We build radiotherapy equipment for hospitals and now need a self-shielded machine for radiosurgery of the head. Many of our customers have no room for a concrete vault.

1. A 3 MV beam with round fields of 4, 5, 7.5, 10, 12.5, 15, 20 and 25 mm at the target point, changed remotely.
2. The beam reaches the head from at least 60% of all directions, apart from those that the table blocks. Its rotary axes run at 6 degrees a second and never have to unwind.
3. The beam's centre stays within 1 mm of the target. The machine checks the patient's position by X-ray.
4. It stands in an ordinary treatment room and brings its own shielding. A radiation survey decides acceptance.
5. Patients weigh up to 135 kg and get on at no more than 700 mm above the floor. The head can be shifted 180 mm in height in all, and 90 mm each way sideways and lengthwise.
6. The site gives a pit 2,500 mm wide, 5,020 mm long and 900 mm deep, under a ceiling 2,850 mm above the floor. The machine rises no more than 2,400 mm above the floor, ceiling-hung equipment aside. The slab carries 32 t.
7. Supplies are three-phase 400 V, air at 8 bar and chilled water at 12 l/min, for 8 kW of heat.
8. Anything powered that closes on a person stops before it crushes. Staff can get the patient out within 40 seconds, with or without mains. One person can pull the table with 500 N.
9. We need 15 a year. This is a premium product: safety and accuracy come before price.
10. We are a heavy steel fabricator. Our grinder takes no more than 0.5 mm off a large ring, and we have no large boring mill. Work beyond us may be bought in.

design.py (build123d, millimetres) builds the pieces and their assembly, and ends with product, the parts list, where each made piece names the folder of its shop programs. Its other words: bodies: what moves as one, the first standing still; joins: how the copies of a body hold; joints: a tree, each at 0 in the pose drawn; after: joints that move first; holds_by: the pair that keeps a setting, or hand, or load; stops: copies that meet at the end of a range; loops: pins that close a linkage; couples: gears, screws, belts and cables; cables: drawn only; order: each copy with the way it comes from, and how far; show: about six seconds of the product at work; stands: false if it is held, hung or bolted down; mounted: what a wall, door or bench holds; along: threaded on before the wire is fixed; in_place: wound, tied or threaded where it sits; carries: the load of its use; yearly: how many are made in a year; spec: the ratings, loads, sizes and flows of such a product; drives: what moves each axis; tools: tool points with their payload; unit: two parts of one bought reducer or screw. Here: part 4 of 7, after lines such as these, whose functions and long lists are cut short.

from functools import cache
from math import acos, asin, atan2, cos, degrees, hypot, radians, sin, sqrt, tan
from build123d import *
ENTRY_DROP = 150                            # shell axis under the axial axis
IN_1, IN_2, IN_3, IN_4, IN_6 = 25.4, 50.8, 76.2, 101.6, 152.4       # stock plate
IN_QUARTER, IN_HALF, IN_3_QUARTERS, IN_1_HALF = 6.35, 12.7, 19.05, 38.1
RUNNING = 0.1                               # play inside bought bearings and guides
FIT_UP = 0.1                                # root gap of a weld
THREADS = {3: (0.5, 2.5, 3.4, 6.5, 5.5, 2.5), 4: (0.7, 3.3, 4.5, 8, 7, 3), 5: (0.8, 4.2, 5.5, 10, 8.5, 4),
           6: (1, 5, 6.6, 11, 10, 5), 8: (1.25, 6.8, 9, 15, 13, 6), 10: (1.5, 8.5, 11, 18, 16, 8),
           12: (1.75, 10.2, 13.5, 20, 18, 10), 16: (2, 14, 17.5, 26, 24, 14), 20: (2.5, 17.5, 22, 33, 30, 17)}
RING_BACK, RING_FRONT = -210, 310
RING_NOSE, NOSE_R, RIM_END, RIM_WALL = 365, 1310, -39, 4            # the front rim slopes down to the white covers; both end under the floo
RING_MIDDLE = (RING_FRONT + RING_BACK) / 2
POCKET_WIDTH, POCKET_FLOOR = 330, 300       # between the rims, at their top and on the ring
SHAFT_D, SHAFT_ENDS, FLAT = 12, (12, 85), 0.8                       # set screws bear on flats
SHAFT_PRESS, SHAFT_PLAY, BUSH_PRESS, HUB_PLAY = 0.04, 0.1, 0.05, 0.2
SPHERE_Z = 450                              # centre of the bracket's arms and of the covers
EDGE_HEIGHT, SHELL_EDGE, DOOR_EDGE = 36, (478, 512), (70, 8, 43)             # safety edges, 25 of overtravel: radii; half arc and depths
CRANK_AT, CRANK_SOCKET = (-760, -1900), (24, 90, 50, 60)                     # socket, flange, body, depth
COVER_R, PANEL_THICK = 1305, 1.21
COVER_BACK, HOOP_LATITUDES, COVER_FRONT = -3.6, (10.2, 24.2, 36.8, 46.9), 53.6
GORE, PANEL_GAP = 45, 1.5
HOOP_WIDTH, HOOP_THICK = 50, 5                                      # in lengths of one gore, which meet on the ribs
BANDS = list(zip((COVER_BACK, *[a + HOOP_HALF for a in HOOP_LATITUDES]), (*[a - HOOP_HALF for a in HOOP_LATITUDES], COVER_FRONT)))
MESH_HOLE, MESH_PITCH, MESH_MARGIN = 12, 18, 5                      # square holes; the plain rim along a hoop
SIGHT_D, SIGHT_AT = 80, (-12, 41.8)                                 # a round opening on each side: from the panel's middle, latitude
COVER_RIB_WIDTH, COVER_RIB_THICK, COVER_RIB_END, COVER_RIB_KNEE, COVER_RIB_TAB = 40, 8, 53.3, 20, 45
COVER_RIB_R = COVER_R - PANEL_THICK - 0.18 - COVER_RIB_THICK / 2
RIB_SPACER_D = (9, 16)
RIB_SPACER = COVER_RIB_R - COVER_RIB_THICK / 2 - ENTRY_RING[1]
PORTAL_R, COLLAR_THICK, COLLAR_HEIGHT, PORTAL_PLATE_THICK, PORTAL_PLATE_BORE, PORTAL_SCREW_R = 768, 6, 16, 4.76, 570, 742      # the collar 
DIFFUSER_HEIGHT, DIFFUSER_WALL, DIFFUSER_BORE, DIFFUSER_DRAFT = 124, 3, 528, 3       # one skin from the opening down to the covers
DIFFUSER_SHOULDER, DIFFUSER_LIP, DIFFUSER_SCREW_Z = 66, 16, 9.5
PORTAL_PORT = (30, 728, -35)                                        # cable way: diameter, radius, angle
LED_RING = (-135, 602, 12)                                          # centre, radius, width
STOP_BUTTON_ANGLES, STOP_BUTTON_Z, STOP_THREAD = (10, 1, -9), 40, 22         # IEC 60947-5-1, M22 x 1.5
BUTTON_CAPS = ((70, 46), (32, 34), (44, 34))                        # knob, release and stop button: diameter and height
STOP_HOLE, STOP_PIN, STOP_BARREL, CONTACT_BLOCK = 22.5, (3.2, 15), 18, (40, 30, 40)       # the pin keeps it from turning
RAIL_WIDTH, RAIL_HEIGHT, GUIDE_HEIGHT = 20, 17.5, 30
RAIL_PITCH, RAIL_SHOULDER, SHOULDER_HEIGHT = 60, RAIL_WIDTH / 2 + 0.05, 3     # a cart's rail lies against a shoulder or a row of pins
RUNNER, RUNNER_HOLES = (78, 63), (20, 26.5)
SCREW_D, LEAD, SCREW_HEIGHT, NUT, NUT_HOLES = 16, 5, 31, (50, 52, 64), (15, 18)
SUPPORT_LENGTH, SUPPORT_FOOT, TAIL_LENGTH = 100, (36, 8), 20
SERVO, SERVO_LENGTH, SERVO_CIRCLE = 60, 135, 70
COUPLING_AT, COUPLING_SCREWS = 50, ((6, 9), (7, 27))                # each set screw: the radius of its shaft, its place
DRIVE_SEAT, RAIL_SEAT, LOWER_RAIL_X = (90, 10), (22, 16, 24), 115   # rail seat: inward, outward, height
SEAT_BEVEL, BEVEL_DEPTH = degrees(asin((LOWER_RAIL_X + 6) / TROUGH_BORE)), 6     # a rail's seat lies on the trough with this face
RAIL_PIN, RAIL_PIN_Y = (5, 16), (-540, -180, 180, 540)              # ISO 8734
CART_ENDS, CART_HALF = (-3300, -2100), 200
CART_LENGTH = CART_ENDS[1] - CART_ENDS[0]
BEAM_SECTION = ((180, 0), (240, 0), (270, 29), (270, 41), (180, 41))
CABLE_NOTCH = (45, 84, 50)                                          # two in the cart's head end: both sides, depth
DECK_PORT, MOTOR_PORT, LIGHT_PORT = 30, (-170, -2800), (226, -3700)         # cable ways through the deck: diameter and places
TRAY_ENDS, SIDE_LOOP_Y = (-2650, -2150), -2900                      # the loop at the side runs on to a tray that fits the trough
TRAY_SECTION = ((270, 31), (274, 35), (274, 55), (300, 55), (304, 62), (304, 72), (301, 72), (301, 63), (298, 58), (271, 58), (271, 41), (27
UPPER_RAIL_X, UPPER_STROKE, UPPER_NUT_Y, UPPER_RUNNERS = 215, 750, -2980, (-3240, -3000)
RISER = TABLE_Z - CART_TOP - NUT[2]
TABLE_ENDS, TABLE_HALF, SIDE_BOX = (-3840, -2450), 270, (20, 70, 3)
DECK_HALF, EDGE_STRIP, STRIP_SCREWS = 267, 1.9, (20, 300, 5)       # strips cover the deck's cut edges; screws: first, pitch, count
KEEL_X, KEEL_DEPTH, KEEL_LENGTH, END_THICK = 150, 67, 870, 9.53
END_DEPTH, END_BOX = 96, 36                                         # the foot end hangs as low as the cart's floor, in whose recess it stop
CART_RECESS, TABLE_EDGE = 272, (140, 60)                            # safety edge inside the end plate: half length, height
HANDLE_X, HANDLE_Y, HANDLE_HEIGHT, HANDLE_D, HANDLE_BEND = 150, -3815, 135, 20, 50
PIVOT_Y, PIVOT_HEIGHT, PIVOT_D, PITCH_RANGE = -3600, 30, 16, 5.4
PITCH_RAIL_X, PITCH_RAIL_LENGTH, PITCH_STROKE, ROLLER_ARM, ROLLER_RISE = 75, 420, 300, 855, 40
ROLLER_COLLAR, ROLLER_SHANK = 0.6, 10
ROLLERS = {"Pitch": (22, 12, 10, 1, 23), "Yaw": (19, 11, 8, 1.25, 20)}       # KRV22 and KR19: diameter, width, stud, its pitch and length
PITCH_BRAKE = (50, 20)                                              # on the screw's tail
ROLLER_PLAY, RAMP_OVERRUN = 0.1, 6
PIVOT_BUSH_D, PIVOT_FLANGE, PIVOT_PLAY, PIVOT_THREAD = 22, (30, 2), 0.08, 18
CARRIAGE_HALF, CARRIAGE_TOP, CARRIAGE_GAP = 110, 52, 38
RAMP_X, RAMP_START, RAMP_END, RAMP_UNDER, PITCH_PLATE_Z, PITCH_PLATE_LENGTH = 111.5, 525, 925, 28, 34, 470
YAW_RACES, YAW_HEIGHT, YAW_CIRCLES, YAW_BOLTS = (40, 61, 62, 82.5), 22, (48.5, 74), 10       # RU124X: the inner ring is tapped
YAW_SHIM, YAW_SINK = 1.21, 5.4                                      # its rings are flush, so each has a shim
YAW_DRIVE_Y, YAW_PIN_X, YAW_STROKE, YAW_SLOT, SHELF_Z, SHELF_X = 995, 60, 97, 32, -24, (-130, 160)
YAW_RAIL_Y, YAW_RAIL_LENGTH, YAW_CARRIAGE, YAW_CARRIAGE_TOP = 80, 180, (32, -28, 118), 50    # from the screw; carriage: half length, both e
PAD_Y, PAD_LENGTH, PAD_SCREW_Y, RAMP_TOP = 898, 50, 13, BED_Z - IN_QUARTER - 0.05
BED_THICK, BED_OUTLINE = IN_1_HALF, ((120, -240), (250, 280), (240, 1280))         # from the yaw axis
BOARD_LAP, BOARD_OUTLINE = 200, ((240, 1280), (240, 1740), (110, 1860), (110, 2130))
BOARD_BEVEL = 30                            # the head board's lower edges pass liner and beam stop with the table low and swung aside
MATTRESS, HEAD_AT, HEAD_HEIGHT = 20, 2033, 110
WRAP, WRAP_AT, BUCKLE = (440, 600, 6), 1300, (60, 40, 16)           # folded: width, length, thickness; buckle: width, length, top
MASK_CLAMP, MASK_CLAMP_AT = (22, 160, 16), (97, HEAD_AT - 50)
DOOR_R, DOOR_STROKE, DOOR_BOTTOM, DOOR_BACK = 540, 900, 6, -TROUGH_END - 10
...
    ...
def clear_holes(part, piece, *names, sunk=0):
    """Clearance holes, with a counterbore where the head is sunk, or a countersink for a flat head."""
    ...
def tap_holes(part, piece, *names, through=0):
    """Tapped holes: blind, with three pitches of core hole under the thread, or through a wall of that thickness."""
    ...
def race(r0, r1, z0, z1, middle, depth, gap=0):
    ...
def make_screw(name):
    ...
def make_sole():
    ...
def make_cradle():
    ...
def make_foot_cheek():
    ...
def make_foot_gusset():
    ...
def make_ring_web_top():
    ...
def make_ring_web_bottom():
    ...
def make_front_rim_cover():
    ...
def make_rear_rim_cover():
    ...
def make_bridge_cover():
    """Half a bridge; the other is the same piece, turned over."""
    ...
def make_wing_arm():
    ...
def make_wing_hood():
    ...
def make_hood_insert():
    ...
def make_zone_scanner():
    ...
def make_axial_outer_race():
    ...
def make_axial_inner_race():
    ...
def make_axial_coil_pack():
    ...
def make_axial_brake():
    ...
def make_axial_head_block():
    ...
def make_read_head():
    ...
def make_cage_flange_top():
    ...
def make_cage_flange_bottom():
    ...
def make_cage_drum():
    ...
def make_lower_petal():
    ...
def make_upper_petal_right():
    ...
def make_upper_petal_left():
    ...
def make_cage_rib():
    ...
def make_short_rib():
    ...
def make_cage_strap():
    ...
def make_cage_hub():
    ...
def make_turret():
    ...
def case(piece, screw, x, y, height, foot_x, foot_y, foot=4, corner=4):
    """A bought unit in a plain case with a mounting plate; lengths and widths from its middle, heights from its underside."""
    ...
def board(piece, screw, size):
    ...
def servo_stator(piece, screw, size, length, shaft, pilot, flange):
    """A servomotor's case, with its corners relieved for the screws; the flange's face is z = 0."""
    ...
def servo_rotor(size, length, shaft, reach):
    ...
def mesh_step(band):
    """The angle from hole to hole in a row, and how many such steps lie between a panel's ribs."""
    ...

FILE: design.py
def perforations(band, sight=False):
    """Rows of holes along the parallels of a panel: for each its place in steps from the first column's edge, and its latitude."""
    (low, high), (step, count) = BANDS[band], mesh_step(band)
    rise = degrees(MESH_PITCH / COVER_R)
    rows = int((high - low - degrees((2 * MESH_MARGIN + MESH_HOLE) / COVER_R)) / rise) + 1
    found = [(j + 0.5, (low + high) / 2 + rise * (k - (rows - 1) / 2)) for k in range(rows) for j in range(count)]
    opening = on_sphere(*SIGHT_AT, COVER_R).position
    return [(j, a) for j, a in found if not sight or (on_sphere((j - count / 2) * step, a, COVER_R).position - opening).length > SIGHT_D / 2 + MESH_HOLE]


def mesh_hole():
    with BuildSketch(mode=Mode.PRIVATE) as square:
        Rectangle(MESH_HOLE, MESH_HOLE)
    return square.sketch


def panel_seams(band):
    """What is trimmed off a panel's two ends, along the press's stroke."""
    (low, high), frame = BANDS[band], band_frame(band).inverse()
    half = GORE / 2 - off_seam((low + high) / 2, PANEL_GAP / 2)
    seam = [(frame * on_sphere(half, a, COVER_R - PANEL_THICK)).position for a in (low - 1, (low + high) / 2, high + 1)]
    with BuildSketch(mode=Mode.PRIVATE) as scrap:
        with BuildLine():
            edge = ThreePointArc(*[(p.X, p.Y) for p in seam])
            Polyline(edge @ 0, edge @ 0 + (0, 30), edge @ 1 + (0, 30), edge @ 1)
        make_face()
        mirror(about=Plane.XZ)
    return scrap.sketch


@cache
def mesh_column(band, arc, holes, start=None, opening=None):
    """One column of a panel's pattern, from longitude 0 to arc, open where it meets its neighbours. An end of the panel has its start, and is trimmed and drilled."""
    low, high = BANDS[band]
    with BuildPart(mode=Mode.PRIVATE) as column:
        with BuildSketch(Plane.XZ):
            with BuildLine():
                inner, outer = [CenterArc((0, 0), r, low, high - low) for r in (COVER_R - PANEL_THICK, COVER_R)]
                Line(inner @ 0, outer @ 0)
                Line(inner @ 1, outer @ 1)
            make_face()
        revolve(axis=Axis.Z, revolution_arc=arc)
        if holes:
            square = mesh_hole()
            extrude([(on_sphere(*at, COVER_R) * square).face() for at in holes], amount=2 * PANEL_THICK, both=True, mode=CUT)
        if start is not None:
            slab(panel_seams(band), 0, COVER_R, Rot(0, 0, -start) * band_frame(band), CUT)
            hole(THREADS[4][2], -4, 2, *[Rot(0, 0, -start) * at for at in panel_screws(band)])
        if opening is not None:
            hole(SIGHT_D, -6, 2, on_sphere(opening, SIGHT_AT[1], COVER_R))
    sides = [Plane(Rot(0, 0, a)).y_dir for a in (0, arc)]
    return Compound([face for face in column.part.to_splines().fix().faces()
                     if not any(all(abs((edge @ 0.5).dot(side)) < 0.01 for edge in face.edges()) for side in sides)])


def panel(band, sight=False):
    """A piece of the cover's sphere, with z through its middle: a pattern of columns of holes between two plain ends."""
    (step, count), holes, frame, faces = mesh_step(band), perforations(band, sight), band_frame(band).inverse(), []
    first, end = -count * step / 2, (GORE - count * step) / 2 + 0.2
    for k in range(-1, count + 1):
        arc, start = (end, max(k, 0) * step - end * (k < 0)) if k in (-1, count) else (step, k * step)
        own, opening = tuple((round(j * step - start, 8), a) for j, a in holes if k <= j <= k + 1), SIGHT_AT[0] - first - start
        near = sight and abs(opening - step / 2) < off_seam(SIGHT_AT[1], SIGHT_D)
        column = mesh_column(band, arc, own, first + start if k in (-1, count) else None, opening if near else None)
        faces += (frame * Rot(0, 0, first + start) * column).faces()
    with BuildPart() as part:
        add(Solid(Shell(faces)), clean=False)
    return part.part


@cache
def make_panel_a():
    return panel(0)


@cache
def make_panel_b():
    return panel(1)


@cache
def make_panel_c():
    return panel(2)


@cache
def make_panel_d():
    return panel(3)


@cache
def make_panel_e():
    return panel(4)


@cache
def make_sight_panel():
    return panel(3, sight=True)


@cache
def make_sight_panel_left():
    with BuildPart() as part:
        add(make_sight_panel().mirror(Plane.XZ), clean=False)
    return part.part


def hoop_section(latitude):
    """Corners (r, z) of a flat bar that lies on the ribs at this latitude."""
    c, s = cos(radians(latitude)), sin(radians(latitude))
    return [(r * c - w * s, (r - COVER_R) * s + w * c) for r, w in
            ((HOOP_SEAT, -HOOP_WIDTH / 2), (HOOP_SEAT + HOOP_THICK, -HOOP_WIDTH / 2), (HOOP_SEAT + HOOP_THICK, HOOP_WIDTH / 2), (HOOP_SEAT, HOOP_WIDTH / 2))]


def hoop(k):
    with BuildPart() as part:
        turn(*hoop_section(HOOP_LATITUDES[k]), arc=HOOP_ARCS[k])
        clear_holes(part, HOOPS[k], "Hoop screw")
    return part.part


@cache
def make_hoop_a():
    return hoop(0)


@cache
def make_hoop_b():
    return hoop(1)


@cache
def make_hoop_c():
    return hoop(2)


@cache
def make_hoop_d():
    return hoop(3)


@cache
def make_cover_rib():
    knee = polar(COVER_RIB_R - COVER_RIB_KNEE, COVER_RIB_END).position + (0, COVER_RIB_KNEE, 0)
    with BuildPart() as part:
        with BuildLine() as path:
            arc = CenterArc((0, 0), COVER_RIB_R, COVER_BACK, COVER_RIB_END - COVER_BACK)
            TangentArc(arc @ 1, knee, tangent=arc % 1)
            Line(knee, knee - (COVER_RIB_TAB, 0, 0))
        with BuildSketch(Plane(arc @ 0, x_dir=(0, 0, 1), z_dir=arc % 0)):
            Rectangle(COVER_RIB_WIDTH, COVER_RIB_THICK)
        sweep(path=path.line)
        clear_holes(part, "Cover rib", "Cover rib screw")
        tap_holes(part, "Cover rib", "Panel screw", "Hoop screw", "Portal screw", through=COVER_RIB_THICK + 1)
    return part.part


@cache
def make_rib_spacer():
    with BuildPart() as part:
        ring(RIB_SPACER_D[0] / 2, RIB_SPACER_D[1] / 2, 0, RIB_SPACER - 0.03)
    return part.part


def button_holes(wall, *seats):
    hole(STOP_HOLE, -wall - 2, 2, *seats)
    hole(STOP_PIN[0], -wall - 2, 2, *[seat * Pos(0, STOP_PIN[1]) for seat in seats])


@cache
def make_portal_collar():
    with BuildPart() as part:
        ring(PORTAL_R - COLLAR_THICK, PORTAL_R, 0, COLLAR_HEIGHT)
        tap_holes(part, "Portal collar", "Diffuser screw", through=COLLAR_THICK + 1)
    return part.part


@cache
def make_portal_plate():
    with BuildPart() as part:
        with BuildSketch():
            Circle(PORTAL_R - COLLAR_THICK - FIT_UP)
            with Locations((0, -ENTRY_DROP)):
                Circle(PORTAL_PLATE_BORE, mode=CUT)
            split(bisect_by=Plane.YZ)
        extrude(amount=PORTAL_PLATE_THICK)
        hole(PORTAL_PORT[0], 0, PORTAL_PLATE_THICK, polar(*PORTAL_PORT[1:]))
        clear_holes(part, "Portal plate", "Portal screw")
    return part.part


@cache
def make_portal_led_ring():
    with BuildPart() as part:
        ring(LED_RING[1] - LED_RING[2] / 2, LED_RING[1] + LED_RING[2] / 2, 0, 4)
    return part.part


def diffuser_profiles(wall, below):
    """The portal's ring, wall under its outside: the corners of its round shoulder about the machine's axis, and of its lipped opening about the shell's."""
    taper, top = tan(radians(DIFFUSER_DRAFT)), DIFFUSER_HEIGHT - wall
    outer, bore = on_skirt(0, 0).position.X - wall, DIFFUSER_BORE + wall
    lip = bore + top * taper
    return ([(0, -below), (outer + below * taper, -below), (outer - top * taper, top, DIFFUSER_SHOULDER - wall), (0, top)],
            [(0, -below), (bore - below * taper, -below), (lip, top, DIFFUSER_LIP - wall), (lip + DIFFUSER_LIP + 1, top), (lip + DIFFUSER_LIP + 1, top + 1), (0, top + 1)])


def diffuser_body(shoulder, opening):
    with BuildPart(mode=Mode.PRIVATE) as body:
        turn(*shoulder, start=90)
        turn(*opening, start=90, at=Pos(0, -ENTRY_DROP, 0), mode=CUT)
    return body.part


@cache
def make_diffuser():
    with BuildPart() as part:
        add(diffuser_body(*diffuser_profiles(0, 0)))
        add(diffuser_body(*diffuser_profiles(DIFFUSER_WALL, 1)), mode=CUT)
        hole(THREADS[4][2], -6, 2, *[PORTAL.inverse() * at for at in PLACES["Diffuser screw"]])
        button_holes(DIFFUSER_WALL, *BUTTON_SEATS)
    return part.part


def button(cap, height=34, flutes=0):
    with BuildPart() as part:
        turn((0, -STOP_BARREL), (STOP_THREAD / 2, -STOP_BARREL), (STOP_THREAD / 2, 0), (18, 0), (18, 10), (11, 12), (11, 20), (cap / 2, 20),
             (cap / 2, height - 7), (cap / 2 - 4, height - 2), (0, height))
        rod(STOP_PIN[0] - 0.2, -3, 0, Pos(0, STOP_PIN[1]))
        if flutes:
            hole(4, 20, height, *[polar(cap / 2 + 0.8, a) for a in around(flutes, 7)])
    return part.part


@cache
def make_stop_knob():
    return button(*BUTTON_CAPS[0], flutes=16)


@cache
def make_stop_button():
    return button(*BUTTON_CAPS[2], flutes=16)


@cache
def make_release_button():
    return button(*BUTTON_CAPS[1])


@cache
def make_contact_block():
    length, width, depth = CONTACT_BLOCK
    with BuildPart() as part:
        rod(width, -6, 0)                                   # ring nut
        block(-length / 2, length / 2, -width / 2, width / 2, -depth, -6, corner=2)
        hole(STOP_THREAD, 3 - STOP_BARREL, 0)
    return part.part


# ---------------------------------------------------------------- guides and ball screws
def rail_section(play=0):
    half, waist = RAIL_WIDTH / 2 + play, RAIL_WIDTH / 2 - 3 + play
    side = [(half, -play), (half, 6), (waist, 9), (waist, 11), (half, 14), (half, RAIL_HEIGHT + play)]
    return outline(*side, *[(-y, z) for y, z in reversed(side)])


def rail(stage, length):
    with BuildPart() as part:
        slab(rail_section(), -length / 2, length / 2, Location(Plane.YZ))
        clear_holes(part, f"{stage} rail", f"{stage} rail screw", sunk=8)
    return part.part


@cache
def make_cart_rail():
    return rail("Lower", CART_LENGTH)


@cache
def make_pitch_rail():
    return rail("Pitch", PITCH_RAIL_LENGTH)


@cache
def make_yaw_rail():
    return rail("Yaw", YAW_RAIL_LENGTH)


@cache
def make_runner():
    with BuildPart() as part:
        block(-RUNNER[0] / 2, RUNNER[0] / 2, -22, 22, 4.6, GUIDE_HEIGHT - 1)
        block(-26, 26, -RUNNER[1] / 2, RUNNER[1] / 2, GUIDE_HEIGHT - 12, GUIDE_HEIGHT)
        slab(rail_section(RUNNING), -RUNNER[0], RUNNER[0], Location(Plane.YZ), CUT)
        hole(6, 4, GUIDE_HEIGHT, *corners(*RUNNER_HOLES))
    return part.part


def bearing_room(z0, z1, play=0):
    """Profile of a screw's journal with the collar that its fixed bearing holds."""
    return [(6 + play, z0), (6 + play, z0 + 8 - play), (14 + play, z0 + 8 - play), (14 + play, z0 + 28 + play), (6 + play, z0 + 28 + play), (6 + play, z1)]


@cache
def make_screw_support():
    axis, (holes, foot) = Pos(0, 0, SCREW_HEIGHT) * Rot(0, -90, 0), SUPPORT_FOOT
    with BuildPart() as part:
        block(-SUPPORT_LENGTH, 0, -holes - 6, holes + 6, 0, foot)
        block(-SUPPORT_LENGTH, 0, -SERVO / 2, SERVO / 2, foot, 2 * SCREW_HEIGHT)
        turn((0, 0), *bearing_room(0, 45, RUNNING), (20, 45), (20, SUPPORT_LENGTH - 4), (25.05, SUPPORT_LENGTH - 4), (25.05, SUPPORT_LENGTH),
             (0, SUPPORT_LENGTH), at=axis, mode=CUT)
        block(-82, -48, -16, 16, SCREW_HEIGHT, 2 * SCREW_HEIGHT, corner=4, mode=CUT)        # window over the coupling
        clear_holes(part, "Lower support", "Lower support screw")
        tap_holes(part, "Lower support", "Lower motor screw")
    return part.part


@cache
def make_tail_bearing():
    holes, foot = SUPPORT_FOOT
    with BuildPart() as part:
        block(0, TAIL_LENGTH, -holes - 6, holes + 6, 0, foot)
        block(0, TAIL_LENGTH, -20, 20, foot, SCREW_HEIGHT + 16)
        hole(10 + RUNNING, 0, TAIL_LENGTH, Pos(0, 0, SCREW_HEIGHT) * Rot(0, 90, 0))
        clear_holes(part, "Lower tail bearing", "Lower support screw")
    return part.part


@cache
def make_ball_screw(stroke, tail=14):
    end = -stroke - NUT[0]
    with BuildPart() as part:
        turn((0, end - tail), (5, end - tail), (5, end + 0.5), (SCREW_D / 2, end + 0.5), (SCREW_D / 2, -0.5), (6, -0.5), *bearing_room(0, 66)[1:], (0, 66))
        block(6 - FLAT, 8, -6, 6, COUPLING_AT, 66, mode=CUT)
        if tail > TAIL_LENGTH:
            block(5 - FLAT, 6, -5, 5, end - tail, end - TAIL_LENGTH - 2, mode=CUT)
    return part.part


@cache
def make_ball_nut():
    with BuildPart() as part:
        block(-NUT[0] / 2, NUT[0] / 2, -NUT[1] / 2, NUT[1] / 2, SCREW_HEIGHT - 18, NUT[2])
        hole(SCREW_D + RUNNING, -NUT[0], NUT[0], Pos(0, 0, SCREW_HEIGHT) * Rot(0, 90, 0))
        hole(5, NUT[2] - 14, NUT[2], *corners(*NUT_HOLES))
    return part.part


@cache
def make_screw_coupling():
    with BuildPart() as part:
        turn((6, 0), (16, 0), (16, 36), (7, 36), (7, 18), (6, 18))
        hole(5, -13, 1, *[radial(16, 0, z) for r, z in COUPLING_SCREWS])
    return part.part


@cache
def make_servo_stator():
    return servo_stator("Lower motor stator", "Lower motor screw", SERVO, SERVO_LENGTH, 14, 50, 7)


@cache
def make_servo_rotor():
    return servo_rotor(SERVO, SERVO_LENGTH, 14, 30)


@cache
def make_roller(stage):
    d, width, stud, pitch, length = ROLLERS[stage]
    with BuildPart() as part:
        turn((0, -length), (stud / 2, -length), (stud / 2, 0), (stud / 2 + 2.5, 0), (stud / 2 + 2.5, ROLLER_COLLAR), (d / 2, ROLLER_COLLAR), (d / 2, ROLLER_COLLAR + width),
             (0, ROLLER_COLLAR + width))
        socket(4, width - 3, ROLLER_COLLAR + width)
    return part.part


@cache
def make_pitch_brake():
    """Holds the screw itself, should the coupling let go; its disc, on the journal's flat, isn't drawn."""
    with BuildPart() as part:
        rod(PITCH_BRAKE[0], 0, PITCH_BRAKE[1])
        hole(10 + RUNNING, 0, PITCH_BRAKE[1])
        clear_holes(part, "Pitch brake", "Pitch brake screw", sunk=4.5)
    return part.part


@cache
def make_pitch_tail_bearing():
    with BuildPart() as part:
        add(make_tail_bearing())
        tap_holes(part, "Pitch tail bearing", "Pitch brake screw")
    return part.part


# ---------------------------------------------------------------- table
@cache
def make_drive_seat():
    with BuildPart() as part:
        block(-DRIVE_SEAT[0] / 2, DRIVE_SEAT[0] / 2, -CART_LENGTH / 2, CART_LENGTH / 2, 0, DRIVE_SEAT[1])
        tap_holes(part, "Drive seat", "Lower support screw", through=DRIVE_SEAT[1])
    return part.part


@cache
def make_rail_seat():
    with BuildPart() as part:
        inner, outer, height = RAIL_SEAT
        slab(outline((-inner, -BEVEL_DEPTH), (outer - BEVEL_DEPTH / tan(radians(SEAT_BEVEL)), -BEVEL_DEPTH), (outer, 0), (outer, height), (-inner, height)),
             -CART_LENGTH / 2, CART_LENGTH / 2, Rot(90, 0, 0))
        hole(RAIL_PIN[0], -RAIL_PIN[1] / 2, RAIL_PIN[1], *RAIL_PINS)
        tap_holes(part, "Rail seat", "Lower rail screw")
    return part.part


@cache
def make_cart_floor():
    with BuildPart() as part:
        block(-CART_HALF, CART_HALF, -CART_LENGTH / 2, CART_LENGTH / 2, 0, IN_1)
        block(-BEAM_SECTION[0][0], BEAM_SECTION[0][0], -CART_LENGTH, CART_RECESS - CART_LENGTH / 2, 0, IN_1, corner=12, mode=CUT)
        for s in SIDES:
            block(*sorted(s * x for x in CABLE_NOTCH[:2]), CART_LENGTH / 2 - CABLE_NOTCH[2], CART_LENGTH, 0, IN_1, corner=5, mode=CUT)
        clear_holes(part, "Cart floor", "Lower runner screw", "Lower nut screw")
        tap_holes(part, "Cart floor", "Upper support screw")
    return part.part


@cache
def make_cart_beam():
    with BuildPart() as part:
        slab(outline(*BEAM_SECTION), -CART_LENGTH / 2, CART_LENGTH / 2)
        block(UPPER_RAIL_X + RAIL_SHOULDER, BEAM_SECTION[3][0], BEAM_SECTION[3][1], BEAM_SECTION[3][1] + SHOULDER_HEIGHT, -CART_LENGTH / 2, CART_LENGTH / 2)
        tap_holes(part, "Cart beam", "Upper rail screw")
    return part.part


@cache
def make_cable_tray():
    with BuildPart() as part:
        slab(outline(*TRAY_SECTION), (TRAY_ENDS[0] - TRAY_ENDS[1]) / 2, (TRAY_ENDS[1] - TRAY_ENDS[0]) / 2)
    return part.part


@cache
def make_nut_riser():
    with BuildPart() as part:
        block(-NUT[0] / 2, NUT[0] / 2, -NUT[1] / 2, NUT[1] / 2, 0, RISER)
        clear_holes(part, "Nut riser", "Upper nut screw")
    return part.part


@cache
def make_table_deck():
    with BuildPart() as part:
        block(-DECK_HALF, DECK_HALF, -TABLE_LENGTH / 2, TABLE_LENGTH / 2, 0, IN_1)
        hole(DECK_PORT, -IN_1, 0, *[PLACES["Table deck"][0].inverse() * at for at in PLACES["Deck grommet"] + PLACES["Light grommet"]])
        clear_holes(part, "Table deck", "Upper runner screw", "Upper nut screw")
        tap_holes(part, "Table deck", "Pitch rail screw", "Pitch support screw", "Edge strip screw")
    return part.part


def box_tube(width, height, wall, z0, z1):
    block(-width / 2, width / 2, -height / 2, height / 2, z0, z1, corner=1.5 * wall)
    block(wall - width / 2, width / 2 - wall, wall - height / 2, height / 2 - wall, z0, z1, corner=0.5 * wall, mode=CUT)


@cache
def make_table_side():
    with BuildPart() as part:
        box_tube(*SIDE_BOX, -TABLE_LENGTH / 2, TABLE_LENGTH / 2)
    return part.part


@cache
def make_edge_strip():
    with BuildPart() as part:
        block(0, TABLE_LENGTH, 0, IN_1, 0, EDGE_STRIP)
        clear_holes(part, "Edge strip", "Edge strip screw")
    return part.part


@cache
def make_table_end():
    side = [(KEEL_X + END_THICK / 2, -END_DEPTH, 8), (KEEL_X + END_THICK / 2, 0, 10), (TABLE_HALF, 0), (TABLE_HALF, IN_1 + SIDE_BOX[1], 5)]
    with BuildPart() as part:
        slab(outline(*side, *[(-p[0], *p[1:]) for p in reversed(side)]), 0, END_THICK)
    return part.part


@cache
def make_table_keel():
    with BuildPart() as part:
        slab(outline((0, 0), (0, -END_DEPTH), (END_BOX, -END_DEPTH, 8), (END_BOX, -KEEL_DEPTH, 8), (KEEL_LENGTH - 40, -KEEL_DEPTH, 20), (KEEL_LENGTH, 0)), -END_THICK / 2, END_THICK / 2)
    return part.part


@cache
def make_table_handle():
    with BuildPart() as part:
        with BuildLine() as path:
            FilletPolyline((-HANDLE_X, 0), (-HANDLE_X, HANDLE_HEIGHT), (HANDLE_X, HANDLE_HEIGHT), (HANDLE_X, 0), radius=HANDLE_BEND)
        with BuildSketch(Plane((-HANDLE_X, 0, 0), z_dir=(0, 1, 0))):
            Circle(HANDLE_D / 2)
        sweep(path=path.line)
    return part.part


@cache
def make_table_light():
    with BuildPart() as part:
        block(-5, 5, -500, 500, 0, 3)
    return part.part


@cache
def make_table_edge():
    half, height = TABLE_EDGE
    with BuildPart() as part:
        slab(outline((0, 0), (EDGE_HEIGHT, 0, 8), (EDGE_HEIGHT, height, 8), (0, height)), -half, half, Location(Plane.YZ))
    return part.part


@cache
def make_pivot_lug():
    with BuildPart() as part:
        with BuildSketch():
            add(outline((-40, -PIVOT_HEIGHT), (40, -PIVOT_HEIGHT), (22, 22, 12), (-22, 22, 12)))
        extrude(amount=IN_1)
        hole(PIVOT_BUSH_D, 0, IN_1)
    return part.part


@cache
def make_pivot_bushing():
    r, bore, (flange, thick) = (PIVOT_BUSH_D + BUSH_PRESS) / 2, (PIVOT_D + PIVOT_PLAY) / 2, PIVOT_FLANGE
    with BuildPart() as part:
        turn((bore, 0), (flange / 2, 0), (flange / 2, thick), (r, thick), (r, IN_1 + thick - 0.5), (r - 0.5, IN_1 + thick), (bore, IN_1 + thick))
    return part.part


@cache
def make_pivot_screw():
    with BuildPart() as part:
        turn((0, -PIVOT_THREAD), (6, -PIVOT_THREAD), (6, 0), (PIVOT_D / 2, 0), (PIVOT_D / 2, 30), (12, 30), (12, 41), (0, 41))
        socket(8, 35, 41)
    return part.part


def roller_seats(stage):
    stud, pitch, length = ROLLERS[stage][2:]
    seats = [PLACES[f"{stage} carriage"][0].inverse() * at for at in PLACES[f"{stage} roller"]]
    hole(stud + (0.02 if stage == "Pitch" else 0.1), -ROLLER_SHANK, 0, *seats)
    hole(stud, -length - 3, -ROLLER_SHANK, *seats)
    hole(round(stud - pitch + 0.01, 1), -length - 7, -length - 3, *seats)


@cache
def make_pitch_carriage():
    with BuildPart() as part:
        block(-RUNNER[0] / 2 + 7, RUNNER[0] / 2 - 7, -CARRIAGE_HALF, CARRIAGE_HALF, 0, CARRIAGE_TOP)
        block(-RUNNER[0], RUNNER[0], -CARRIAGE_GAP, CARRIAGE_GAP, 0, NUT[2] - GUIDE_HEIGHT, mode=CUT)
        clear_holes(part, "Pitch carriage", "Pitch runner screw", "Pitch nut screw")
        roller_seats("Pitch")
    return part.part


def ramp_slot():
    """Where the rollers stand in the ramp at the lowest and at the highest pitch."""
    arm, a = ROLLER_ARM - PITCH_STROKE, radians(PITCH_RANGE + 0.02)
    return (ROLLER_ARM, ROLLER_RISE), (arm * cos(a) + ROLLER_RISE * sin(a), ROLLER_RISE * cos(a) - arm * sin(a))


@cache
def make_pitch_beam():
    with BuildPart() as part:
        with BuildSketch():
            add(outline((-RAMP_UNDER, -RAMP_UNDER, RAMP_UNDER - 1), (RAMP_START, -RAMP_UNDER), (RAMP_START, RAMP_TOP),
                        (PITCH_PLATE_LENGTH + 10, PITCH_PLATE_Z, 20), (-RAMP_UNDER, PITCH_PLATE_Z)))
            with Locations((225, -3)):
                SlotOverall(90, 22, mode=CUT)               # cable way
        extrude(amount=IN_HALF / 2, both=True)
        hole(12, -IN_HALF, IN_HALF)
    return part.part


@cache
def make_ramp():
    low, high = ramp_slot()
    with BuildPart() as part:
        with BuildSketch():
            add(outline((RAMP_START, -RAMP_UNDER), (RAMP_END, -RAMP_UNDER), (RAMP_END, RAMP_TOP), (RAMP_START, RAMP_TOP)))
            with Locations(((low[0] + high[0]) / 2, (low[1] + high[1]) / 2)):
                SlotCenterToCenter(hypot(low[0] - high[0], low[1] - high[1]) + RAMP_OVERRUN, ROLLERS["Pitch"][0] + ROLLER_PLAY,
                                   rotation=degrees(atan2(low[1] - high[1], low[0] - high[0])), mode=CUT)
        extrude(amount=IN_HALF / 2, both=True)
        tap_holes(part, "Ramp", "Pad screw")
    return part.part


@cache
def make_pitch_plate():
    half = RAMP_X + IN_HALF / 2
    with BuildPart() as part:
        block(-half, half, -RAMP_UNDER, PITCH_PLATE_LENGTH, 0, IN_HALF)
        tap_holes(part, "Pitch plate", "Yaw race screw", through=IN_HALF)
    return part.part


@cache
def make_yaw_shelf():
    with BuildPart() as part:
        block(*SHELF_X, RAMP_END - YAW_DRIVE_Y, YAW_RAIL_Y + RAIL_WIDTH, 0, IN_HALF)
        tap_holes(part, "Yaw shelf", "Yaw support screw", "Yaw rail screw", through=IN_HALF)
    return part.part


@cache
def make_bed_pad():
    with BuildPart() as part:
        block(-8, 8, -PAD_LENGTH / 2, PAD_LENGTH / 2, 0, IN_QUARTER, corner=3)
        hole(THREADS[4][2], 0, IN_QUARTER, *[Pos(0, s * PAD_SCREW_Y, 0) for s in SIDES])
        with Locations(*[Pos(0, s * PAD_SCREW_Y, IN_QUARTER) for s in SIDES]):
            Cone(2, 5.5, 3.5, align=(Align.CENTER, Align.CENTER, Align.MAX), mode=CUT)
    return part.part


@cache
def make_yaw_carriage():
    half, near, far = YAW_CARRIAGE
    with BuildPart() as part:
        block(-half, half, near, far, 0, YAW_CARRIAGE_TOP)
        block(-half, half, near, CARRIAGE_GAP, 0, NUT[2] - GUIDE_HEIGHT, mode=CUT)
        clear_holes(part, "Yaw carriage", "Yaw runner screw", "Yaw nut screw")
        roller_seats("Yaw")
    return part.part


@cache
def make_yaw_inner_race():
    with BuildPart() as part:
        race(*YAW_RACES[:2], 0, YAW_HEIGHT, YAW_HEIGHT / 2, 3, gap=1)
        tap_holes(part, "Yaw inner race", "Bed screw", through=YAW_HEIGHT)
    return part.part


@cache
def make_yaw_outer_race():
    with BuildPart() as part:
        race(*YAW_RACES[2:], 0, YAW_HEIGHT, YAW_HEIGHT / 2, 3)
        clear_holes(part, "Yaw outer race", "Yaw race screw", sunk=YAW_SINK)
    return part.part


@cache
def make_inner_shim():
    with BuildPart() as part:
        ring(*YAW_RACES[:2], 0, YAW_SHIM)
        hole(THREADS[5][2], 0, YAW_SHIM, *[polar(YAW_CIRCLES[0], a) for a in around(YAW_BOLTS)])
    return part.part


@cache
def make_outer_shim():
    with BuildPart() as part:
        ring(YAW_RACES[2] + 2, YAW_RACES[3], 0, YAW_SHIM)
        hole(THREADS[5][2], 0, YAW_SHIM, *[polar(YAW_CIRCLES[1], a) for a in around(YAW_BOLTS)])
    return part.part


def symmetric(side, corner=None):
    """An outline from its right half; corner rounds the two ends."""
    side = [(*p, corner) if corner and k in (0, len(side) - 1) else p for k, p in enumerate(side)]
    return outline(*side, *[(-p[0], *p[1:]) for p in reversed(side)])


@cache
def make_bed_plate():
    with BuildPart() as part:
        with BuildSketch():
            add(symmetric([(*BED_OUTLINE[0], 50), (*BED_OUTLINE[1], 300), BED_OUTLINE[2]]))
            with Locations((YAW_PIN_X, YAW_ARM)):
                RectangleRounded(ROLLERS["Yaw"][0] + ROLLER_PLAY, YAW_SLOT, 3, mode=CUT)
        extrude(amount=BED_THICK)
        clear_holes(part, "Bed plate", "Bed screw", "Head board screw")
    return part.part


@cache
def make_head_board():
    half, joint = BOARD_OUTLINE[0]
    with BuildPart() as part:
        slab(symmetric([BOARD_OUTLINE[0], (*BOARD_OUTLINE[1], 60), (*BOARD_OUTLINE[2], 60), (*BOARD_OUTLINE[3], 80)]), 0, BED_THICK)
        slab(outline((joint - BOARD_LAP, 0), (joint - BOARD_LAP, -24), (joint + 100, -24), (joint + 400, 0)), BOARD_BEVEL - half, half - BOARD_BEVEL, Location(Plane.YZ))
        for s in SIDES:
            bevel = outline((s * (half - BOARD_BEVEL), 0), (s * half, 0), (s * half, BOARD_BEVEL))
            slab(bevel, -BOARD_OUTLINE[2][1], -joint, Location(Plane.XZ), CUT)
        tap_holes(part, "Head board", "Head board screw", "Mask clamp screw")
    return part.part


@cache
def make_mattress():
    side = [(BED_OUTLINE[0][0] - 2, BED_OUTLINE[0][1] + 10, 50), (BOARD_OUTLINE[1][0] - 2, BED_OUTLINE[1][1], 300),
            (BOARD_OUTLINE[1][0] - 2, BOARD_OUTLINE[1][1], 60), (BOARD_OUTLINE[2][0] + 10, BOARD_OUTLINE[2][1] - 15, 40)]
    with BuildPart() as part:
        slab(symmetric(side), 0, MATTRESS)
        fillet(part.edges().group_by(Axis.Z)[-1], 10)
    return part.part


@cache
def make_arm_wrap():
    """Drawn folded on the mattress; in use it goes under the patient and closes over both arms."""
    (width, length, thick), (across, along, top) = WRAP, BUCKLE
    with BuildPart() as part:
        block(-width / 2, width / 2, -length / 2, length / 2, 0, thick, corner=20)
        for y in (-150, 150):
            block(-across / 2, across / 2, y - along / 2, y + along / 2, thick, top, corner=4)
    return part.part


@cache
def make_head_rest():
    with BuildPart() as part:
        block(-82, 82, -128, 82, 0, 40, corner=50)
        with Locations((0, 0, HEAD_HEIGHT)):
            Sphere(100, rotation=(90, 0, 90), mode=CUT)
    return part.part


@cache
def make_mask_clamp():
    width, length, height = MASK_CLAMP
    with BuildPart() as part:
        block(-width / 2, width / 2, -length / 2, length / 2, 0, height, corner=6)
        hole(9.5, 3, height, *[Pos(0, y) for y in (-40, 0, 40)])
        clear_holes(part, "Mask clamp", "Mask clamp screw", sunk=6)
    return part.part


# ---------------------------------------------------------------- door
@cache
def make_door_leaf():
    """Its straight sides fill the slot in the flooring at every height."""
    with BuildPart() as part:
        with BuildSketch():
            Circle(DOOR_R)
            Rectangle(2 * DOOR_R, DOOR_EYE - DOOR_BOTTOM, align=(Align.CENTER, Align.MAX))
        extrude(amount=IN_2)
        tap_holes(part, "Door leaf", "Door rail screw")
    return part.part


@cache
def make_door_edge():
    with BuildPart() as part:
        ring(DOOR_R + 0.05, DOOR_R + EDGE_HEIGHT, *DOOR_EDGE[1:], arc=2 * DOOR_EDGE[0], start=90 - DOOR_EDGE[0])
    return part.part


@cache
def make_door_lug():
    eye = CYLINDER_Y - DOOR_FRONT
    with BuildPart() as part:
        slab(outline((-LUG_WIDTH / 2, 0), (-35, eye - 35, 25), (35, eye - 35, 25), (LUG_WIDTH / 2, 0)), 0, IN_1)
        hole(THREADS[20][2], 0, IN_1, Pos(0, eye, 0))
    return part.part

@cache
def make_door_flag():
    width, height, length = FLAG
    with BuildPart() as part:
        block(-width / 2, width / 2, -height / 2, height / 2, 0, length)
    return part.part


@cache
def make_door_sill():
    foot, tall, wall, length = SILL
    with BuildPart() as part:
        slab(outline((0, 0), (foot, 0), (foot, wall), (wall, wall), (wall, tall), (0, tall)), -length / 2, length / 2)
        clear_holes(part, "Door sill", "Sill screw")
    return part.part


@cache
def make_door_valve():
    return case("Door valve", "Door valve screw", *DOOR_VALVE, DOOR_VALVE[0], DOOR_VALVE[1] + 13)


@cache
def make_door_rail():
    return rail("Door", DOOR_RAIL_LENGTH)


@cache
def make_door_base():
    half, depth = DOOR_BASE
    with BuildPart() as part:
        block(-half, half, -depth, 0, 0, IN_1, corner=20)
        hole(THREADS[16][2], 0, IN_1, *[Pos(0, -depth / 2 - 20, 0) * at for at in corners(half - 35, depth / 2 - 60)])      # M16 anchors
        tap_holes(part, "Door base", "Cylinder bolt", "Earth screw", through=IN_1)
        tap_holes(part, "Door base", "Door valve screw")
    return part.part


@cache
def make_door_upright():
    with BuildPart() as part:
        block(-UPRIGHT[0] / 2, UPRIGHT[0] / 2, 0, UPRIGHT[1] - IN_1, 0, IN_3_QUARTERS)
        clear_holes(part, "Door upright", "Door runner screw")
        tap_holes(part, "Door upright", "Door switch screw")
    return part.part


@cache
def make_door_brace():
    with BuildPart() as part:
        slab(outline((0, 0), (BRACE[0], 0), (BRACE[0], 40), (40, BRACE[1]), (0, BRACE[1])), -IN_3_QUARTERS / 2, IN_3_QUARTERS / 2)
    return part.part


@cache
def make_door_cylinder():
    half = CYLINDER_SIZE / 2
    with BuildPart() as part:
        block(-90, 90, -half, half, 0, 16, corner=8)        # MF2 flange
        block(-half, half, -half, half, 16, CYLINDER_LENGTH, corner=14)
        hole(CYLINDER_BORE, PISTON[0], PISTON[0] + PISTON[1] + DOOR_STROKE)
        hole(PISTON_ROD + RUNNING, PISTON[0], CYLINDER_LENGTH)
        clear_holes(part, "Door cylinder", "Cylinder bolt")
    return part.part


@cache
def make_door_piston():
    shoulder = LUG_Z - IN_1
    with BuildPart() as part:
        rod(CYLINDER_BORE - RUNNING, PISTON[0], sum(PISTON))
        rod(PISTON_ROD, sum(PISTON), shoulder)
        rod(20, shoulder, shoulder + 40)
    return part.part


@cache
def make_piston_nut():
    with BuildPart() as part:
        with BuildSketch():
            RegularPolygon(15, 6, major_radius=False)
            Circle(10, mode=CUT)
        extrude(amount=10)
    return part.part


@cache
def make_guard_foot():
    outer = [(COWL_HALF + 8, -COWL_DEPTH - 10, 8), (COWL_HALF + 8, -8), (GUARD_HALF + 26, -8, 8), (GUARD_HALF + 26, GUARD_DEPTH, 8),
             (GUARD_HALF - 20, GUARD_DEPTH), (GUARD_HALF - 20, 14), (COWL_HALF - 30, 14), (COWL_HALF - 30, 30 - COWL_DEPTH)]
    with BuildPart() as part:
        slab(outline(*outer, *[(-p[0], *p[1:]) for p in reversed(outer)]), 0, GUARD_FOOT)
        clear_holes(part, "Guard foot", "Guard screw")
    return part.part


@cache
def make_door_guard():
    t, bend, (dip_half, dip) = GUARD_THICK, GUARD_BEND, GUARD_DIP
    side = [(GUARD_HALF - t, t, bend), (GUARD_HALF - t, GUARD_DEPTH), (GUARD_HALF, GUARD_DEPTH), (GUARD_HALF, 0, bend + t)]
    with BuildPart() as part:
        slab(outline(*side, *[(-p[0], *p[1:]) for p in reversed(side)]), 0, GUARD_HEIGHT)
        with BuildSketch(Plane.XZ):
            with BuildLine():
                ThreePointArc((-dip_half, GUARD_HEIGHT), (0, dip), (dip_half, GUARD_HEIGHT))
                Line((-dip_half, GUARD_HEIGHT), (dip_half, GUARD_HEIGHT))
            make_face()
            with Locations(HOSE_PORT[1:]):
                Circle(HOSE_PORT[0] / 2)
        extrude(amount=-2 * t, mode=CUT)
        front, reach, low, width = GUARD_SLOT
        for s in SIDES:
            block(s * (GUARD_HALF - front), s * GUARD_HALF, 0, reach, low, low + width, mode=CUT)
    return part.part


def cowl_arch():
    """Outside radius of the cowl's arch, and its half angle, between the two corner bends."""
    r = COWL_BEND + GUARD_THICK
    reach, rise = COWL_HALF - r, COWL_CROWN - COWL_SIDE - r
    radius = (reach ** 2 + rise ** 2) / (2 * rise)
    return radius + r, degrees(asin(reach / radius))


def cowl_outline(under):
    radius, half_angle = cowl_arch()
    corner = (sin(radians(half_angle)) * (radius - under), COWL_CROWN - radius + cos(radians(half_angle)) * (radius - under))
    with BuildSketch(mode=Mode.PRIVATE) as sketch:
        with BuildLine():
            Polyline((0, 0), (COWL_HALF - under, 0), (COWL_HALF - under, COWL_SIDE))
            TangentArc((COWL_HALF - under, COWL_SIDE), corner, tangent=(0, 1))
            mirror(about=Plane.YZ)
            ThreePointArc(corner, (0, COWL_CROWN - under), (-corner[0], corner[1]))
        make_face()
    return sketch.sketch

@cache
def make_cowl():
    with BuildPart() as part:
        slab(cowl_outline(0), 0, COWL_DEPTH)
        slab(cowl_outline(GUARD_THICK), 0, COWL_DEPTH, mode=CUT)
        hole(22.5, -5, 1, PLACES["Cowl"][0].inverse() * VALVE)
        clear_holes(part, "Cowl", "Valve screw")
    return part.part


@cache
def make_cowl_front():
    with BuildPart() as part:
        slab(cowl_outline(0), 0, GUARD_THICK)
    return part.part


@cache
def make_relief_valve():
    with BuildPart() as part:
        block(-20, 20, -30, 30, 0, 50, corner=3)
        turn((0, 0), (11, 0), (11, -20, 3), (0, -20))
        tap_holes(part, "Relief valve", "Valve screw")
    return part.part


# ---------------------------------------------------------------- flooring, rear post and pendant
@cache
def make_floor_beam():
    with BuildPart() as part:
        box_tube(*FLOOR_BOX, 0, PIT_REAR - PIT_FRONT)
        tap_holes(part, "Floor beam", "Floor screw", "Earth screw", through=FLOOR_BOX[2])
    return part.part


@cache
def make_floor_leg():
    with BuildPart() as part:
        box_tube(*FLOOR_BOX, 0, FLOOR_Z - FLOOR_BOX[1])
        hole(5, -FLOOR_BOX[2] - 1, 1, radial(FLOOR_BOX[0] / 2, 90, 60))     # vent
    return part.part


@cache
def make_cross_beam():
    half = FLOOR_BEAM_X - FLOOR_BOX[0] / 2
    with BuildPart() as part:
        box_tube(*FLOOR_BOX, -half, half)
        hole(5, -FLOOR_BOX[2] - 1, 1, radial(FLOOR_BOX[0] / 2, 0))          # vent
    return part.part


@cache
def make_floor_bracket():
    with BuildPart() as part:
        box_tube(*FLOOR_BOX, 0, FLOOR_BRACKET)
    return part.part


def floor_panel(piece, x0, y0, y1):
    """A panel of the flooring, less the room that covers, ring, cage, door and post take."""
    flange, pocket = RING_CLEARING
    with BuildPart() as part:
        with BuildSketch():
            add(outline((x0, y0 + FLOOR_GAP / 2), (PIT_HALF, y0 + FLOOR_GAP / 2), (PIT_HALF, y1 - FLOOR_GAP / 2), (x0, y1 - FLOOR_GAP / 2)))
            with BuildSketch(mode=Mode.PRIVATE) as room:
                with Locations((0, -SPHERE_Z)):
                    Circle(COVER_CLEARING)
                split(bisect_by=Plane.XZ.offset(RING_FRONT))
                Circle(CAGE_CLEARING)
                add(symmetric([(flange, -RING_NOSE - 5), (flange, 5 - RING_MIDDLE - POCKET_FLOOR / 2), (pocket, 5 - RING_MIDDLE - POCKET_FLOOR / 2),
                               (pocket, POCKET_FLOOR / 2 - RING_MIDDLE - 5), (flange, POCKET_FLOOR / 2 - RING_MIDDLE - 5), (flange, 5 - RING_BACK)]))
                add(symmetric([(FRAME_CLEARING, GUARD_FRONT + DOOR_GAP), (FRAME_CLEARING, DOOR_FRONT - DOOR_GAP), (DOOR_R + DOOR_GAP, DOOR_FRONT - DOOR_GAP),
                               (DOOR_R + DOOR_GAP, FLOOR_SEAMS[0])]))
                add(symmetric([(POST[0] / 2 + 4, POST_Y - 4), (POST[0] / 2 + 4, POST_Y + POST[1] + 4)]))
            add(room.sketch, mode=CUT)
        extrude(amount=FLOOR_THICK)
        clear_holes(part, piece, "Floor screw")
        if piece == "Floor front":
            tap_holes(part, piece, "Guard screw", through=FLOOR_THICK)
        elif piece == "Floor entry":
            hole(CRANK_SOCKET[0], 0, FLOOR_THICK, Pos(*CRANK_AT))
            clear_holes(part, piece, "Crank socket screw")
            tap_holes(part, piece, "Sill screw", through=FLOOR_THICK)
        else:
            tap_holes(part, piece, "Kerb screw", through=FLOOR_THICK)
    return part.part


@cache
def make_floor_front():
    return floor_panel("Floor front", -PIT_HALF, PIT_FRONT, FLOOR_SEAMS[0])


@cache
def make_floor_entry():
    return floor_panel("Floor entry", -PIT_HALF, *FLOOR_SEAMS[:2])


@cache
def make_floor_side_right():
    return floor_panel("Floor side right", FLOOR_GAP / 2, *FLOOR_SEAMS[1:])


@cache
def make_floor_side_left():
    with BuildPart() as part:
        add(mirror(make_floor_side_right(), Plane.YZ, mode=Mode.PRIVATE))
    return part.part


@cache
def make_floor_rear_right():
    return floor_panel("Floor rear right", FLOOR_GAP / 2, FLOOR_SEAMS[2], PIT_REAR)


@cache
def make_floor_rear_left():
    with BuildPart() as part:
        add(mirror(make_floor_rear_right(), Plane.YZ, mode=Mode.PRIVATE))
    return part.part


def kerb_section():
    inner, outer, height, wall = KERB
    return (inner, 0), (outer, 0), (outer, height), (outer - wall, height), (outer - wall, wall), (inner, wall)


@cache
def make_kerb():
    with BuildPart() as part:
        turn(*kerb_section(), arc=KERB_ARC, start=-KERB_ARC / 2)
        clear_holes(part, "Kerb", "Kerb screw")
    return part.part


@cache
def make_post_foot():
    with BuildPart() as part:
        block(-POST_FOOT, POST_FOOT, -POST_FOOT, POST_FOOT, 0, IN_HALF, corner=15)
        hole(THREADS[12][2], 0, IN_HALF, *corners(POST_FOOT - 25, POST_FOOT - 25))      # M12 anchors
    return part.part


@cache
def make_rear_post():
    width, depth, wall = POST
    with BuildPart() as part:
        slab(symmetric([(width / 2 - wall, wall), (width / 2 - wall, depth), (width / 2, depth), (width / 2, 0)]), 0, POST_HEIGHT - IN_HALF)
        hole(POST_PORT, -wall - 1, 1, *[PLACES["Rear post"][0].inverse() * at for at in POST_PORTS])
        hole(WATER_THREAD, -wall - 1, 1, *[PLACES["Rear post"][0].inverse() * at for at in PLACES["Water coupling"]])
        clear_holes(part, "Rear post", "Slip stator screw")
        tap_holes(part, "Rear post", "Stop board screw", "Stop hood screw", "Controller screw", "Earth screw", through=wall)
    return part.part


@cache
def make_inlet_plate():
    x, y = INLET_OPENING
    with BuildPart() as part:
        block(-POST[0] / 2, POST[0] / 2, -INLET_PLATE[0] / 2, INLET_PLATE[0] / 2, 0, INLET_PLATE[1])
        block(-x, x, -y, y, 0, INLET_PLATE[1], corner=5, mode=CUT)
        tap_holes(part, "Inlet plate", "Inlet screw", through=INLET_PLATE[1])
    return part.part


@cache
def make_inlet_connector():
    with BuildPart() as part:
        block(-45, 45, -82.5, 82.5, 0, 4, corner=6)
        block(-45, 45, -66, 66, 4, 40, corner=6)
        block(-39, 39, -60, 60, 14, 40, corner=3, mode=CUT)
        block(-35, 35, -56, 56, -20, 0)
        clear_holes(part, "Inlet connector", "Inlet screw")
    return part.part


@cache
def make_water_coupling():
    r = WATER_THREAD / 2
    with BuildPart() as part:
        turn((0, -24), (r - 2, -24), (r - 2, -12), (r, -12), (r, 0), (14, 0), (14, 34), (12, 36), (6, 36), (6, 16), (0, 16))
    return part.part


@cache
def make_stop_board():
    return board("Stop board", "Stop board screw", STOP_BOARD)


@cache
def make_stop_hood():
    """Sheds water off the board, and is open only at the bottom; its tab is bedded in sealant."""
    (half, length, depth), wall, side = STOP_HOOD, STOP_HOOD_WALL, Location(Plane.YZ)
    with BuildPart() as part:
        slab(outline((-length, 0), (length + 25, 0), (length + 25, 3), (length + 4, 3), (length - 10, depth, 4), (-length, depth)), -half, half, side)
        slab(outline((-length, 0), (length + 2, 0), (length - 12, depth - wall, 2), (-length, depth - wall)), wall - half, half - wall, side, CUT)
        clear_holes(part, "Stop hood", "Stop hood screw")
    return part.part


@cache
def make_safety_controller():
    with BuildPart() as part:
        add(case("Safety controller", "Controller screw", *CONTROLLER, CONTROLLER[0], CONTROLLER[1] + 15))
        rod(SOCKET[0], 0, SOCKET[1], *[Pos(x, y, CONTROLLER[2]) for x, y in SOCKETS])
    return part.part


@cache
def make_rear_shelf():
    with BuildPart() as part:
        block(-REAR_SHELF[0], REAR_SHELF[0], -REAR_SHELF[1] / 2, REAR_SHELF[1] / 2, 0, IN_HALF, corner=20)
        clear_holes(part, "Rear shelf", "Rear scanner screw")
    return part.part


def knuckle(at=Location()):
    """The fork that takes an end of the spring arm: its pin lies along x, and it is open toward +y and down."""
    (width, half, top), slot = KNUCKLE, ARM_SECTION[0] / 2 + RUNNING
    side = Location(Plane.YZ)
    slab(outline((-half, top), (half - 8, top), (half - 8, -10, 30), (10, -half + 8, 30), (-half, -half + 8, 30)), -width / 2, width / 2, at * side)
    slab(outline((6 - half, top - 10), (2 * half, top - 10), (2 * half, -2 * half), (-2 * half, -2 * half), (-2 * half, -10), (6 - half, -10)), -slot, slot, at * side, CUT)
    hole(ARM_PIN + RUNNING, -width, width, at * side)


@cache
def make_pendant_column():
    tube, bell, bell_height, collar, collar_height = COLUMN
    top = CEILING_Z - PLACES["Pendant column"][0].position.Z
    with BuildPart() as part:
        turn((0, 0), (collar / 2, 0), (collar / 2, collar_height), (bell / 2, collar_height), (tube / 2, bell_height), (tube / 2, top - CANOPY[1]),
             (CANOPY[0] / 2 - 30, top - CANOPY[1]), (CANOPY[0] / 2, top), (0, top))
        hole(ARM_SPIGOT[0] + RUNNING, 0, ARM_SPIGOT[1])
    return part.part


@cache
def make_pendant_swivel():
    with BuildPart() as part:
        knuckle()
        rod(ARM_SPIGOT[0], KNUCKLE[2], KNUCKLE[2] + ARM_SPIGOT[1])
    return part.part


@cache
def make_pendant_arm():
    """A box that holds the gas spring, from the elbow's pin along y to the wrist's; a seam parts it from its cable cover."""
    (width, depth, edge), length = ARM_SECTION, ARM_REACH.length
    with BuildPart() as part:
        with BuildSketch(Plane.YZ):
            with Locations((length / 2, 0)):
                SlotCenterToCenter(length, depth)
        extrude(amount=width / 2, both=True)
        chamfer([e for e in part.edges() if abs(abs(e.center().X) - width / 2) < 0.01], edge / 2)
        for s in SIDES:
            block(*sorted((s * (width / 2 - 2), s * width)), depth / 2, length - depth / 2, -depth / 5 - 3, -depth / 5, mode=CUT)
        rod(ARM_PIN, -KNUCKLE[0] / 2 - 2, KNUCKLE[0] / 2 + 2, *[Pos(0, y, 0) * Rot(0, 90, 0) for y in (0, length)])
    return part.part


@cache
def make_pendant_head():
    plate = WRIST.inverse() * Pos(*PENDANT_AT) * Pos(-SCREEN[1] / 2, 0, SCREEN_Y)
    (post, band, band_height), (x, y, z) = WRIST_POST, plate.position
    with BuildPart() as part:
        knuckle(OVER)
        rod(band, -KNUCKLE[2] - band_height, -KNUCKLE[2])
        rod(post, z - post / 2 - 4, -KNUCKLE[2])
        block(-post / 2 + 8, post / 2 - 8, 0, y + post / 2, z - post / 2, z + post / 2, corner=6)
        rod(post - 8, 0, x - 5, Pos(0, y, z) * Rot(0, 90, 0))
        block(-60, 60, -60, 60, -5, 0, corner=8, at=plate * Rot(0, 90, 0))
        clear_holes(part, "Pendant head", "VESA screw")
    return part.part


@cache
def make_pendant_screen():
    half, top, corner = PENDANT[0] / 2 - PENDANT_RIM - 0.1, SCREEN_Y + SCREEN[0] / 2 - 0.3, PENDANT_CORNER - PENDANT_RIM
    with BuildPart() as part:
        slab(symmetric([(half, top - SCREEN[0], 10), (half, top, corner)]), -SCREEN[1] / 2, SCREEN[1] / 2)
        block(32 - half, half - 32, top - SCREEN[0] + 40, top - 36, SCREEN[1] / 2 - 1.5, SCREEN[1] / 2, mode=CUT)
        tap_holes(part, "Pendant screen", "VESA screw", "Pendant screw")
    return part.part


@cache
def make_pendant_frame():
    with BuildPart() as part:
        with BuildSketch():
            RectangleRounded(*PENDANT, PENDANT_CORNER)
            RectangleRounded(PENDANT[0] - 2 * PENDANT_RIM, PENDANT[1] - 2 * PENDANT_RIM, PENDANT_CORNER - PENDANT_RIM, mode=CUT)
        extrude(amount=IN_1_HALF / 2, both=True)
        tap_holes(part, "Pendant frame", "Pod screw")
        clear_holes(part, "Pendant frame", "Pendant screw")
    return part.part


@cache
def make_pendant_pod():
    width, height, depth = POD
    with BuildPart() as part:
        block(-width / 2, width / 2, -height, 0, -depth, 0, corner=8)
        block(-POD_ROOM / 2, POD_ROOM / 2, POD_WALL - height, -POD_WALL, POD_WALL - depth, 0, corner=2, mode=CUT)
        *ear_x, ear = POD_EAR
        for s in SIDES:
            slab(outline(*[(s * x, y) for x, y in zip(ear_x, (PENDANT[1] / 2 - POD_TOP, ear, ear, PENDANT[1] / 2 - POD_TOP))]), -depth, IN_1)
        button_holes(POD_WALL, POD_AT.inverse() * PLACES["Pendant stop"][0])
        hole(PENDANT_LEAD, -POD_WALL - 1, 1, Pos(0, -height, -depth / 2) * Rot(90, 0, 0))
        clear_holes(part, "Pendant pod", "Pod screw")
    return part.part


if __name__ == "__main__":
    assembly = Compound(children=[
        *[at * make_sole() for at in PLACES["Sole"]],  # Sole
        *[at * make_cradle() for at in PLACES["Cradle"]],  # Cradle
        *[at * make_foot_cheek() for at in PLACES["Foot cheek"]],  # Foot cheek
        *[at * make_foot_gusset() for at in PLACES["Foot gusset"]],  # Foot gusset
        *[at * make_ring_web_top() for at in PLACES["Ring web top"]],  # Ring web top
        *[at * make_ring_web_bottom() for at in PLACES["Ring web bottom"]],  # Ring web bottom
        *[at * make_front_rim_cover() for at in PLACES["Front rim cover"]],  # Front rim cover
        *[at * make_rear_rim_cover() for at in PLACES["Rear rim cover"]],  # Rear rim cover
        *[at * make_screw("Rim screw") for at in PLACES["Rim screw"]],  # Rim screw
        *[at * make_bridge_cover() for at in PLACES["Bridge cover"]],  # Bridge cover
        *[at * make_screw("Bridge screw") for at in PLACES["Bridge screw"]],  # Bridge screw
        *[at * make_wing_arm() for at in PLACES["Wing arm"]],  # Wing arm
        *[at * make_wing_hood() for at in PLACES["Wing hood"]],  # Wing hood
        *[at * make_zone_scanner() for at in PLACES["Zone scanner"]],  # Zone scanner
        *[at * make_screw("Zone scanner screw") for at in PLACES["Zone scanner screw"]],  # Zone scanner screw
        *[at * make_screw("Hood screw") for at in PLACES["Hood screw"]],  # Hood screw
        *[at * make_hood_insert() for at in PLACES["Hood insert"]],  # Hood insert
        *[at * make_axial_outer_race() for at in PLACES["Axial outer race"]],  # Axial outer race
        *[at * make_axial_inner_race() for at in PLACES["Axial inner race"]],  # Axial inner race
        *[at * make_screw("Outer race bolt") for at in PLACES["Outer race bolt"]],  # Outer race bolt
        *[at * make_screw("Inner race bolt") for at in PLACES["Inner race bolt"]],  # Inner race bolt
        *[at * make_axial_coil_pack() for at in PLACES["Axial coil pack"]],  # Axial coil pack
        *[at * make_axial_brake() for at in PLACES["Axial brake"]],  # Axial brake
        *[at * make_axial_head_block() for at in PLACES["Axial head block"]],  # Axial head block
        *[at * make_read_head() for at in PLACES["Axial read head"]],  # Axial read head
        *[at * make_screw("Axial head screw") for at in PLACES["Axial head screw"]],  # Axial head screw
        *[at * make_screw("Coil bolt") for at in PLACES["Coil bolt"]],  # Coil bolt
        *[at * make_screw("Brake bolt") for at in PLACES["Brake bolt"]],  # Brake bolt
        *[at * make_screw("Head block bolt") for at in PLACES["Head block bolt"]],  # Head block bolt
        *[at * make_cage_flange_top() for at in PLACES["Cage flange top"]],  # Cage flange top
        *[at * make_cage_flange_bottom() for at in PLACES["Cage flange bottom"]],  # Cage flange bottom
        *[at * make_cage_drum() for at in PLACES["Cage drum"]],  # Cage drum
        *[at * make_lower_petal() for at in PLACES["Lower petal"]],  # Lower petal
        *[at * make_upper_petal_right() for at in PLACES["Upper petal right"]],  # Upper petal right
        *[at * make_upper_petal_left() for at in PLACES["Upper petal left"]],  # Upper petal left
        *[at * make_cage_rib() for at in PLACES["Cage rib"]],  # Cage rib
        *[at * make_short_rib() for at in PLACES["Short rib"]],  # Short rib
        *[at * make_cage_strap() for at in PLACES["Cage strap"]],  # Cage strap
        *[at * make_cage_hub() for at in PLACES["Cage hub"]],  # Cage hub
        *[at * make_turret() for at in PLACES["Turret"]],  # Turret
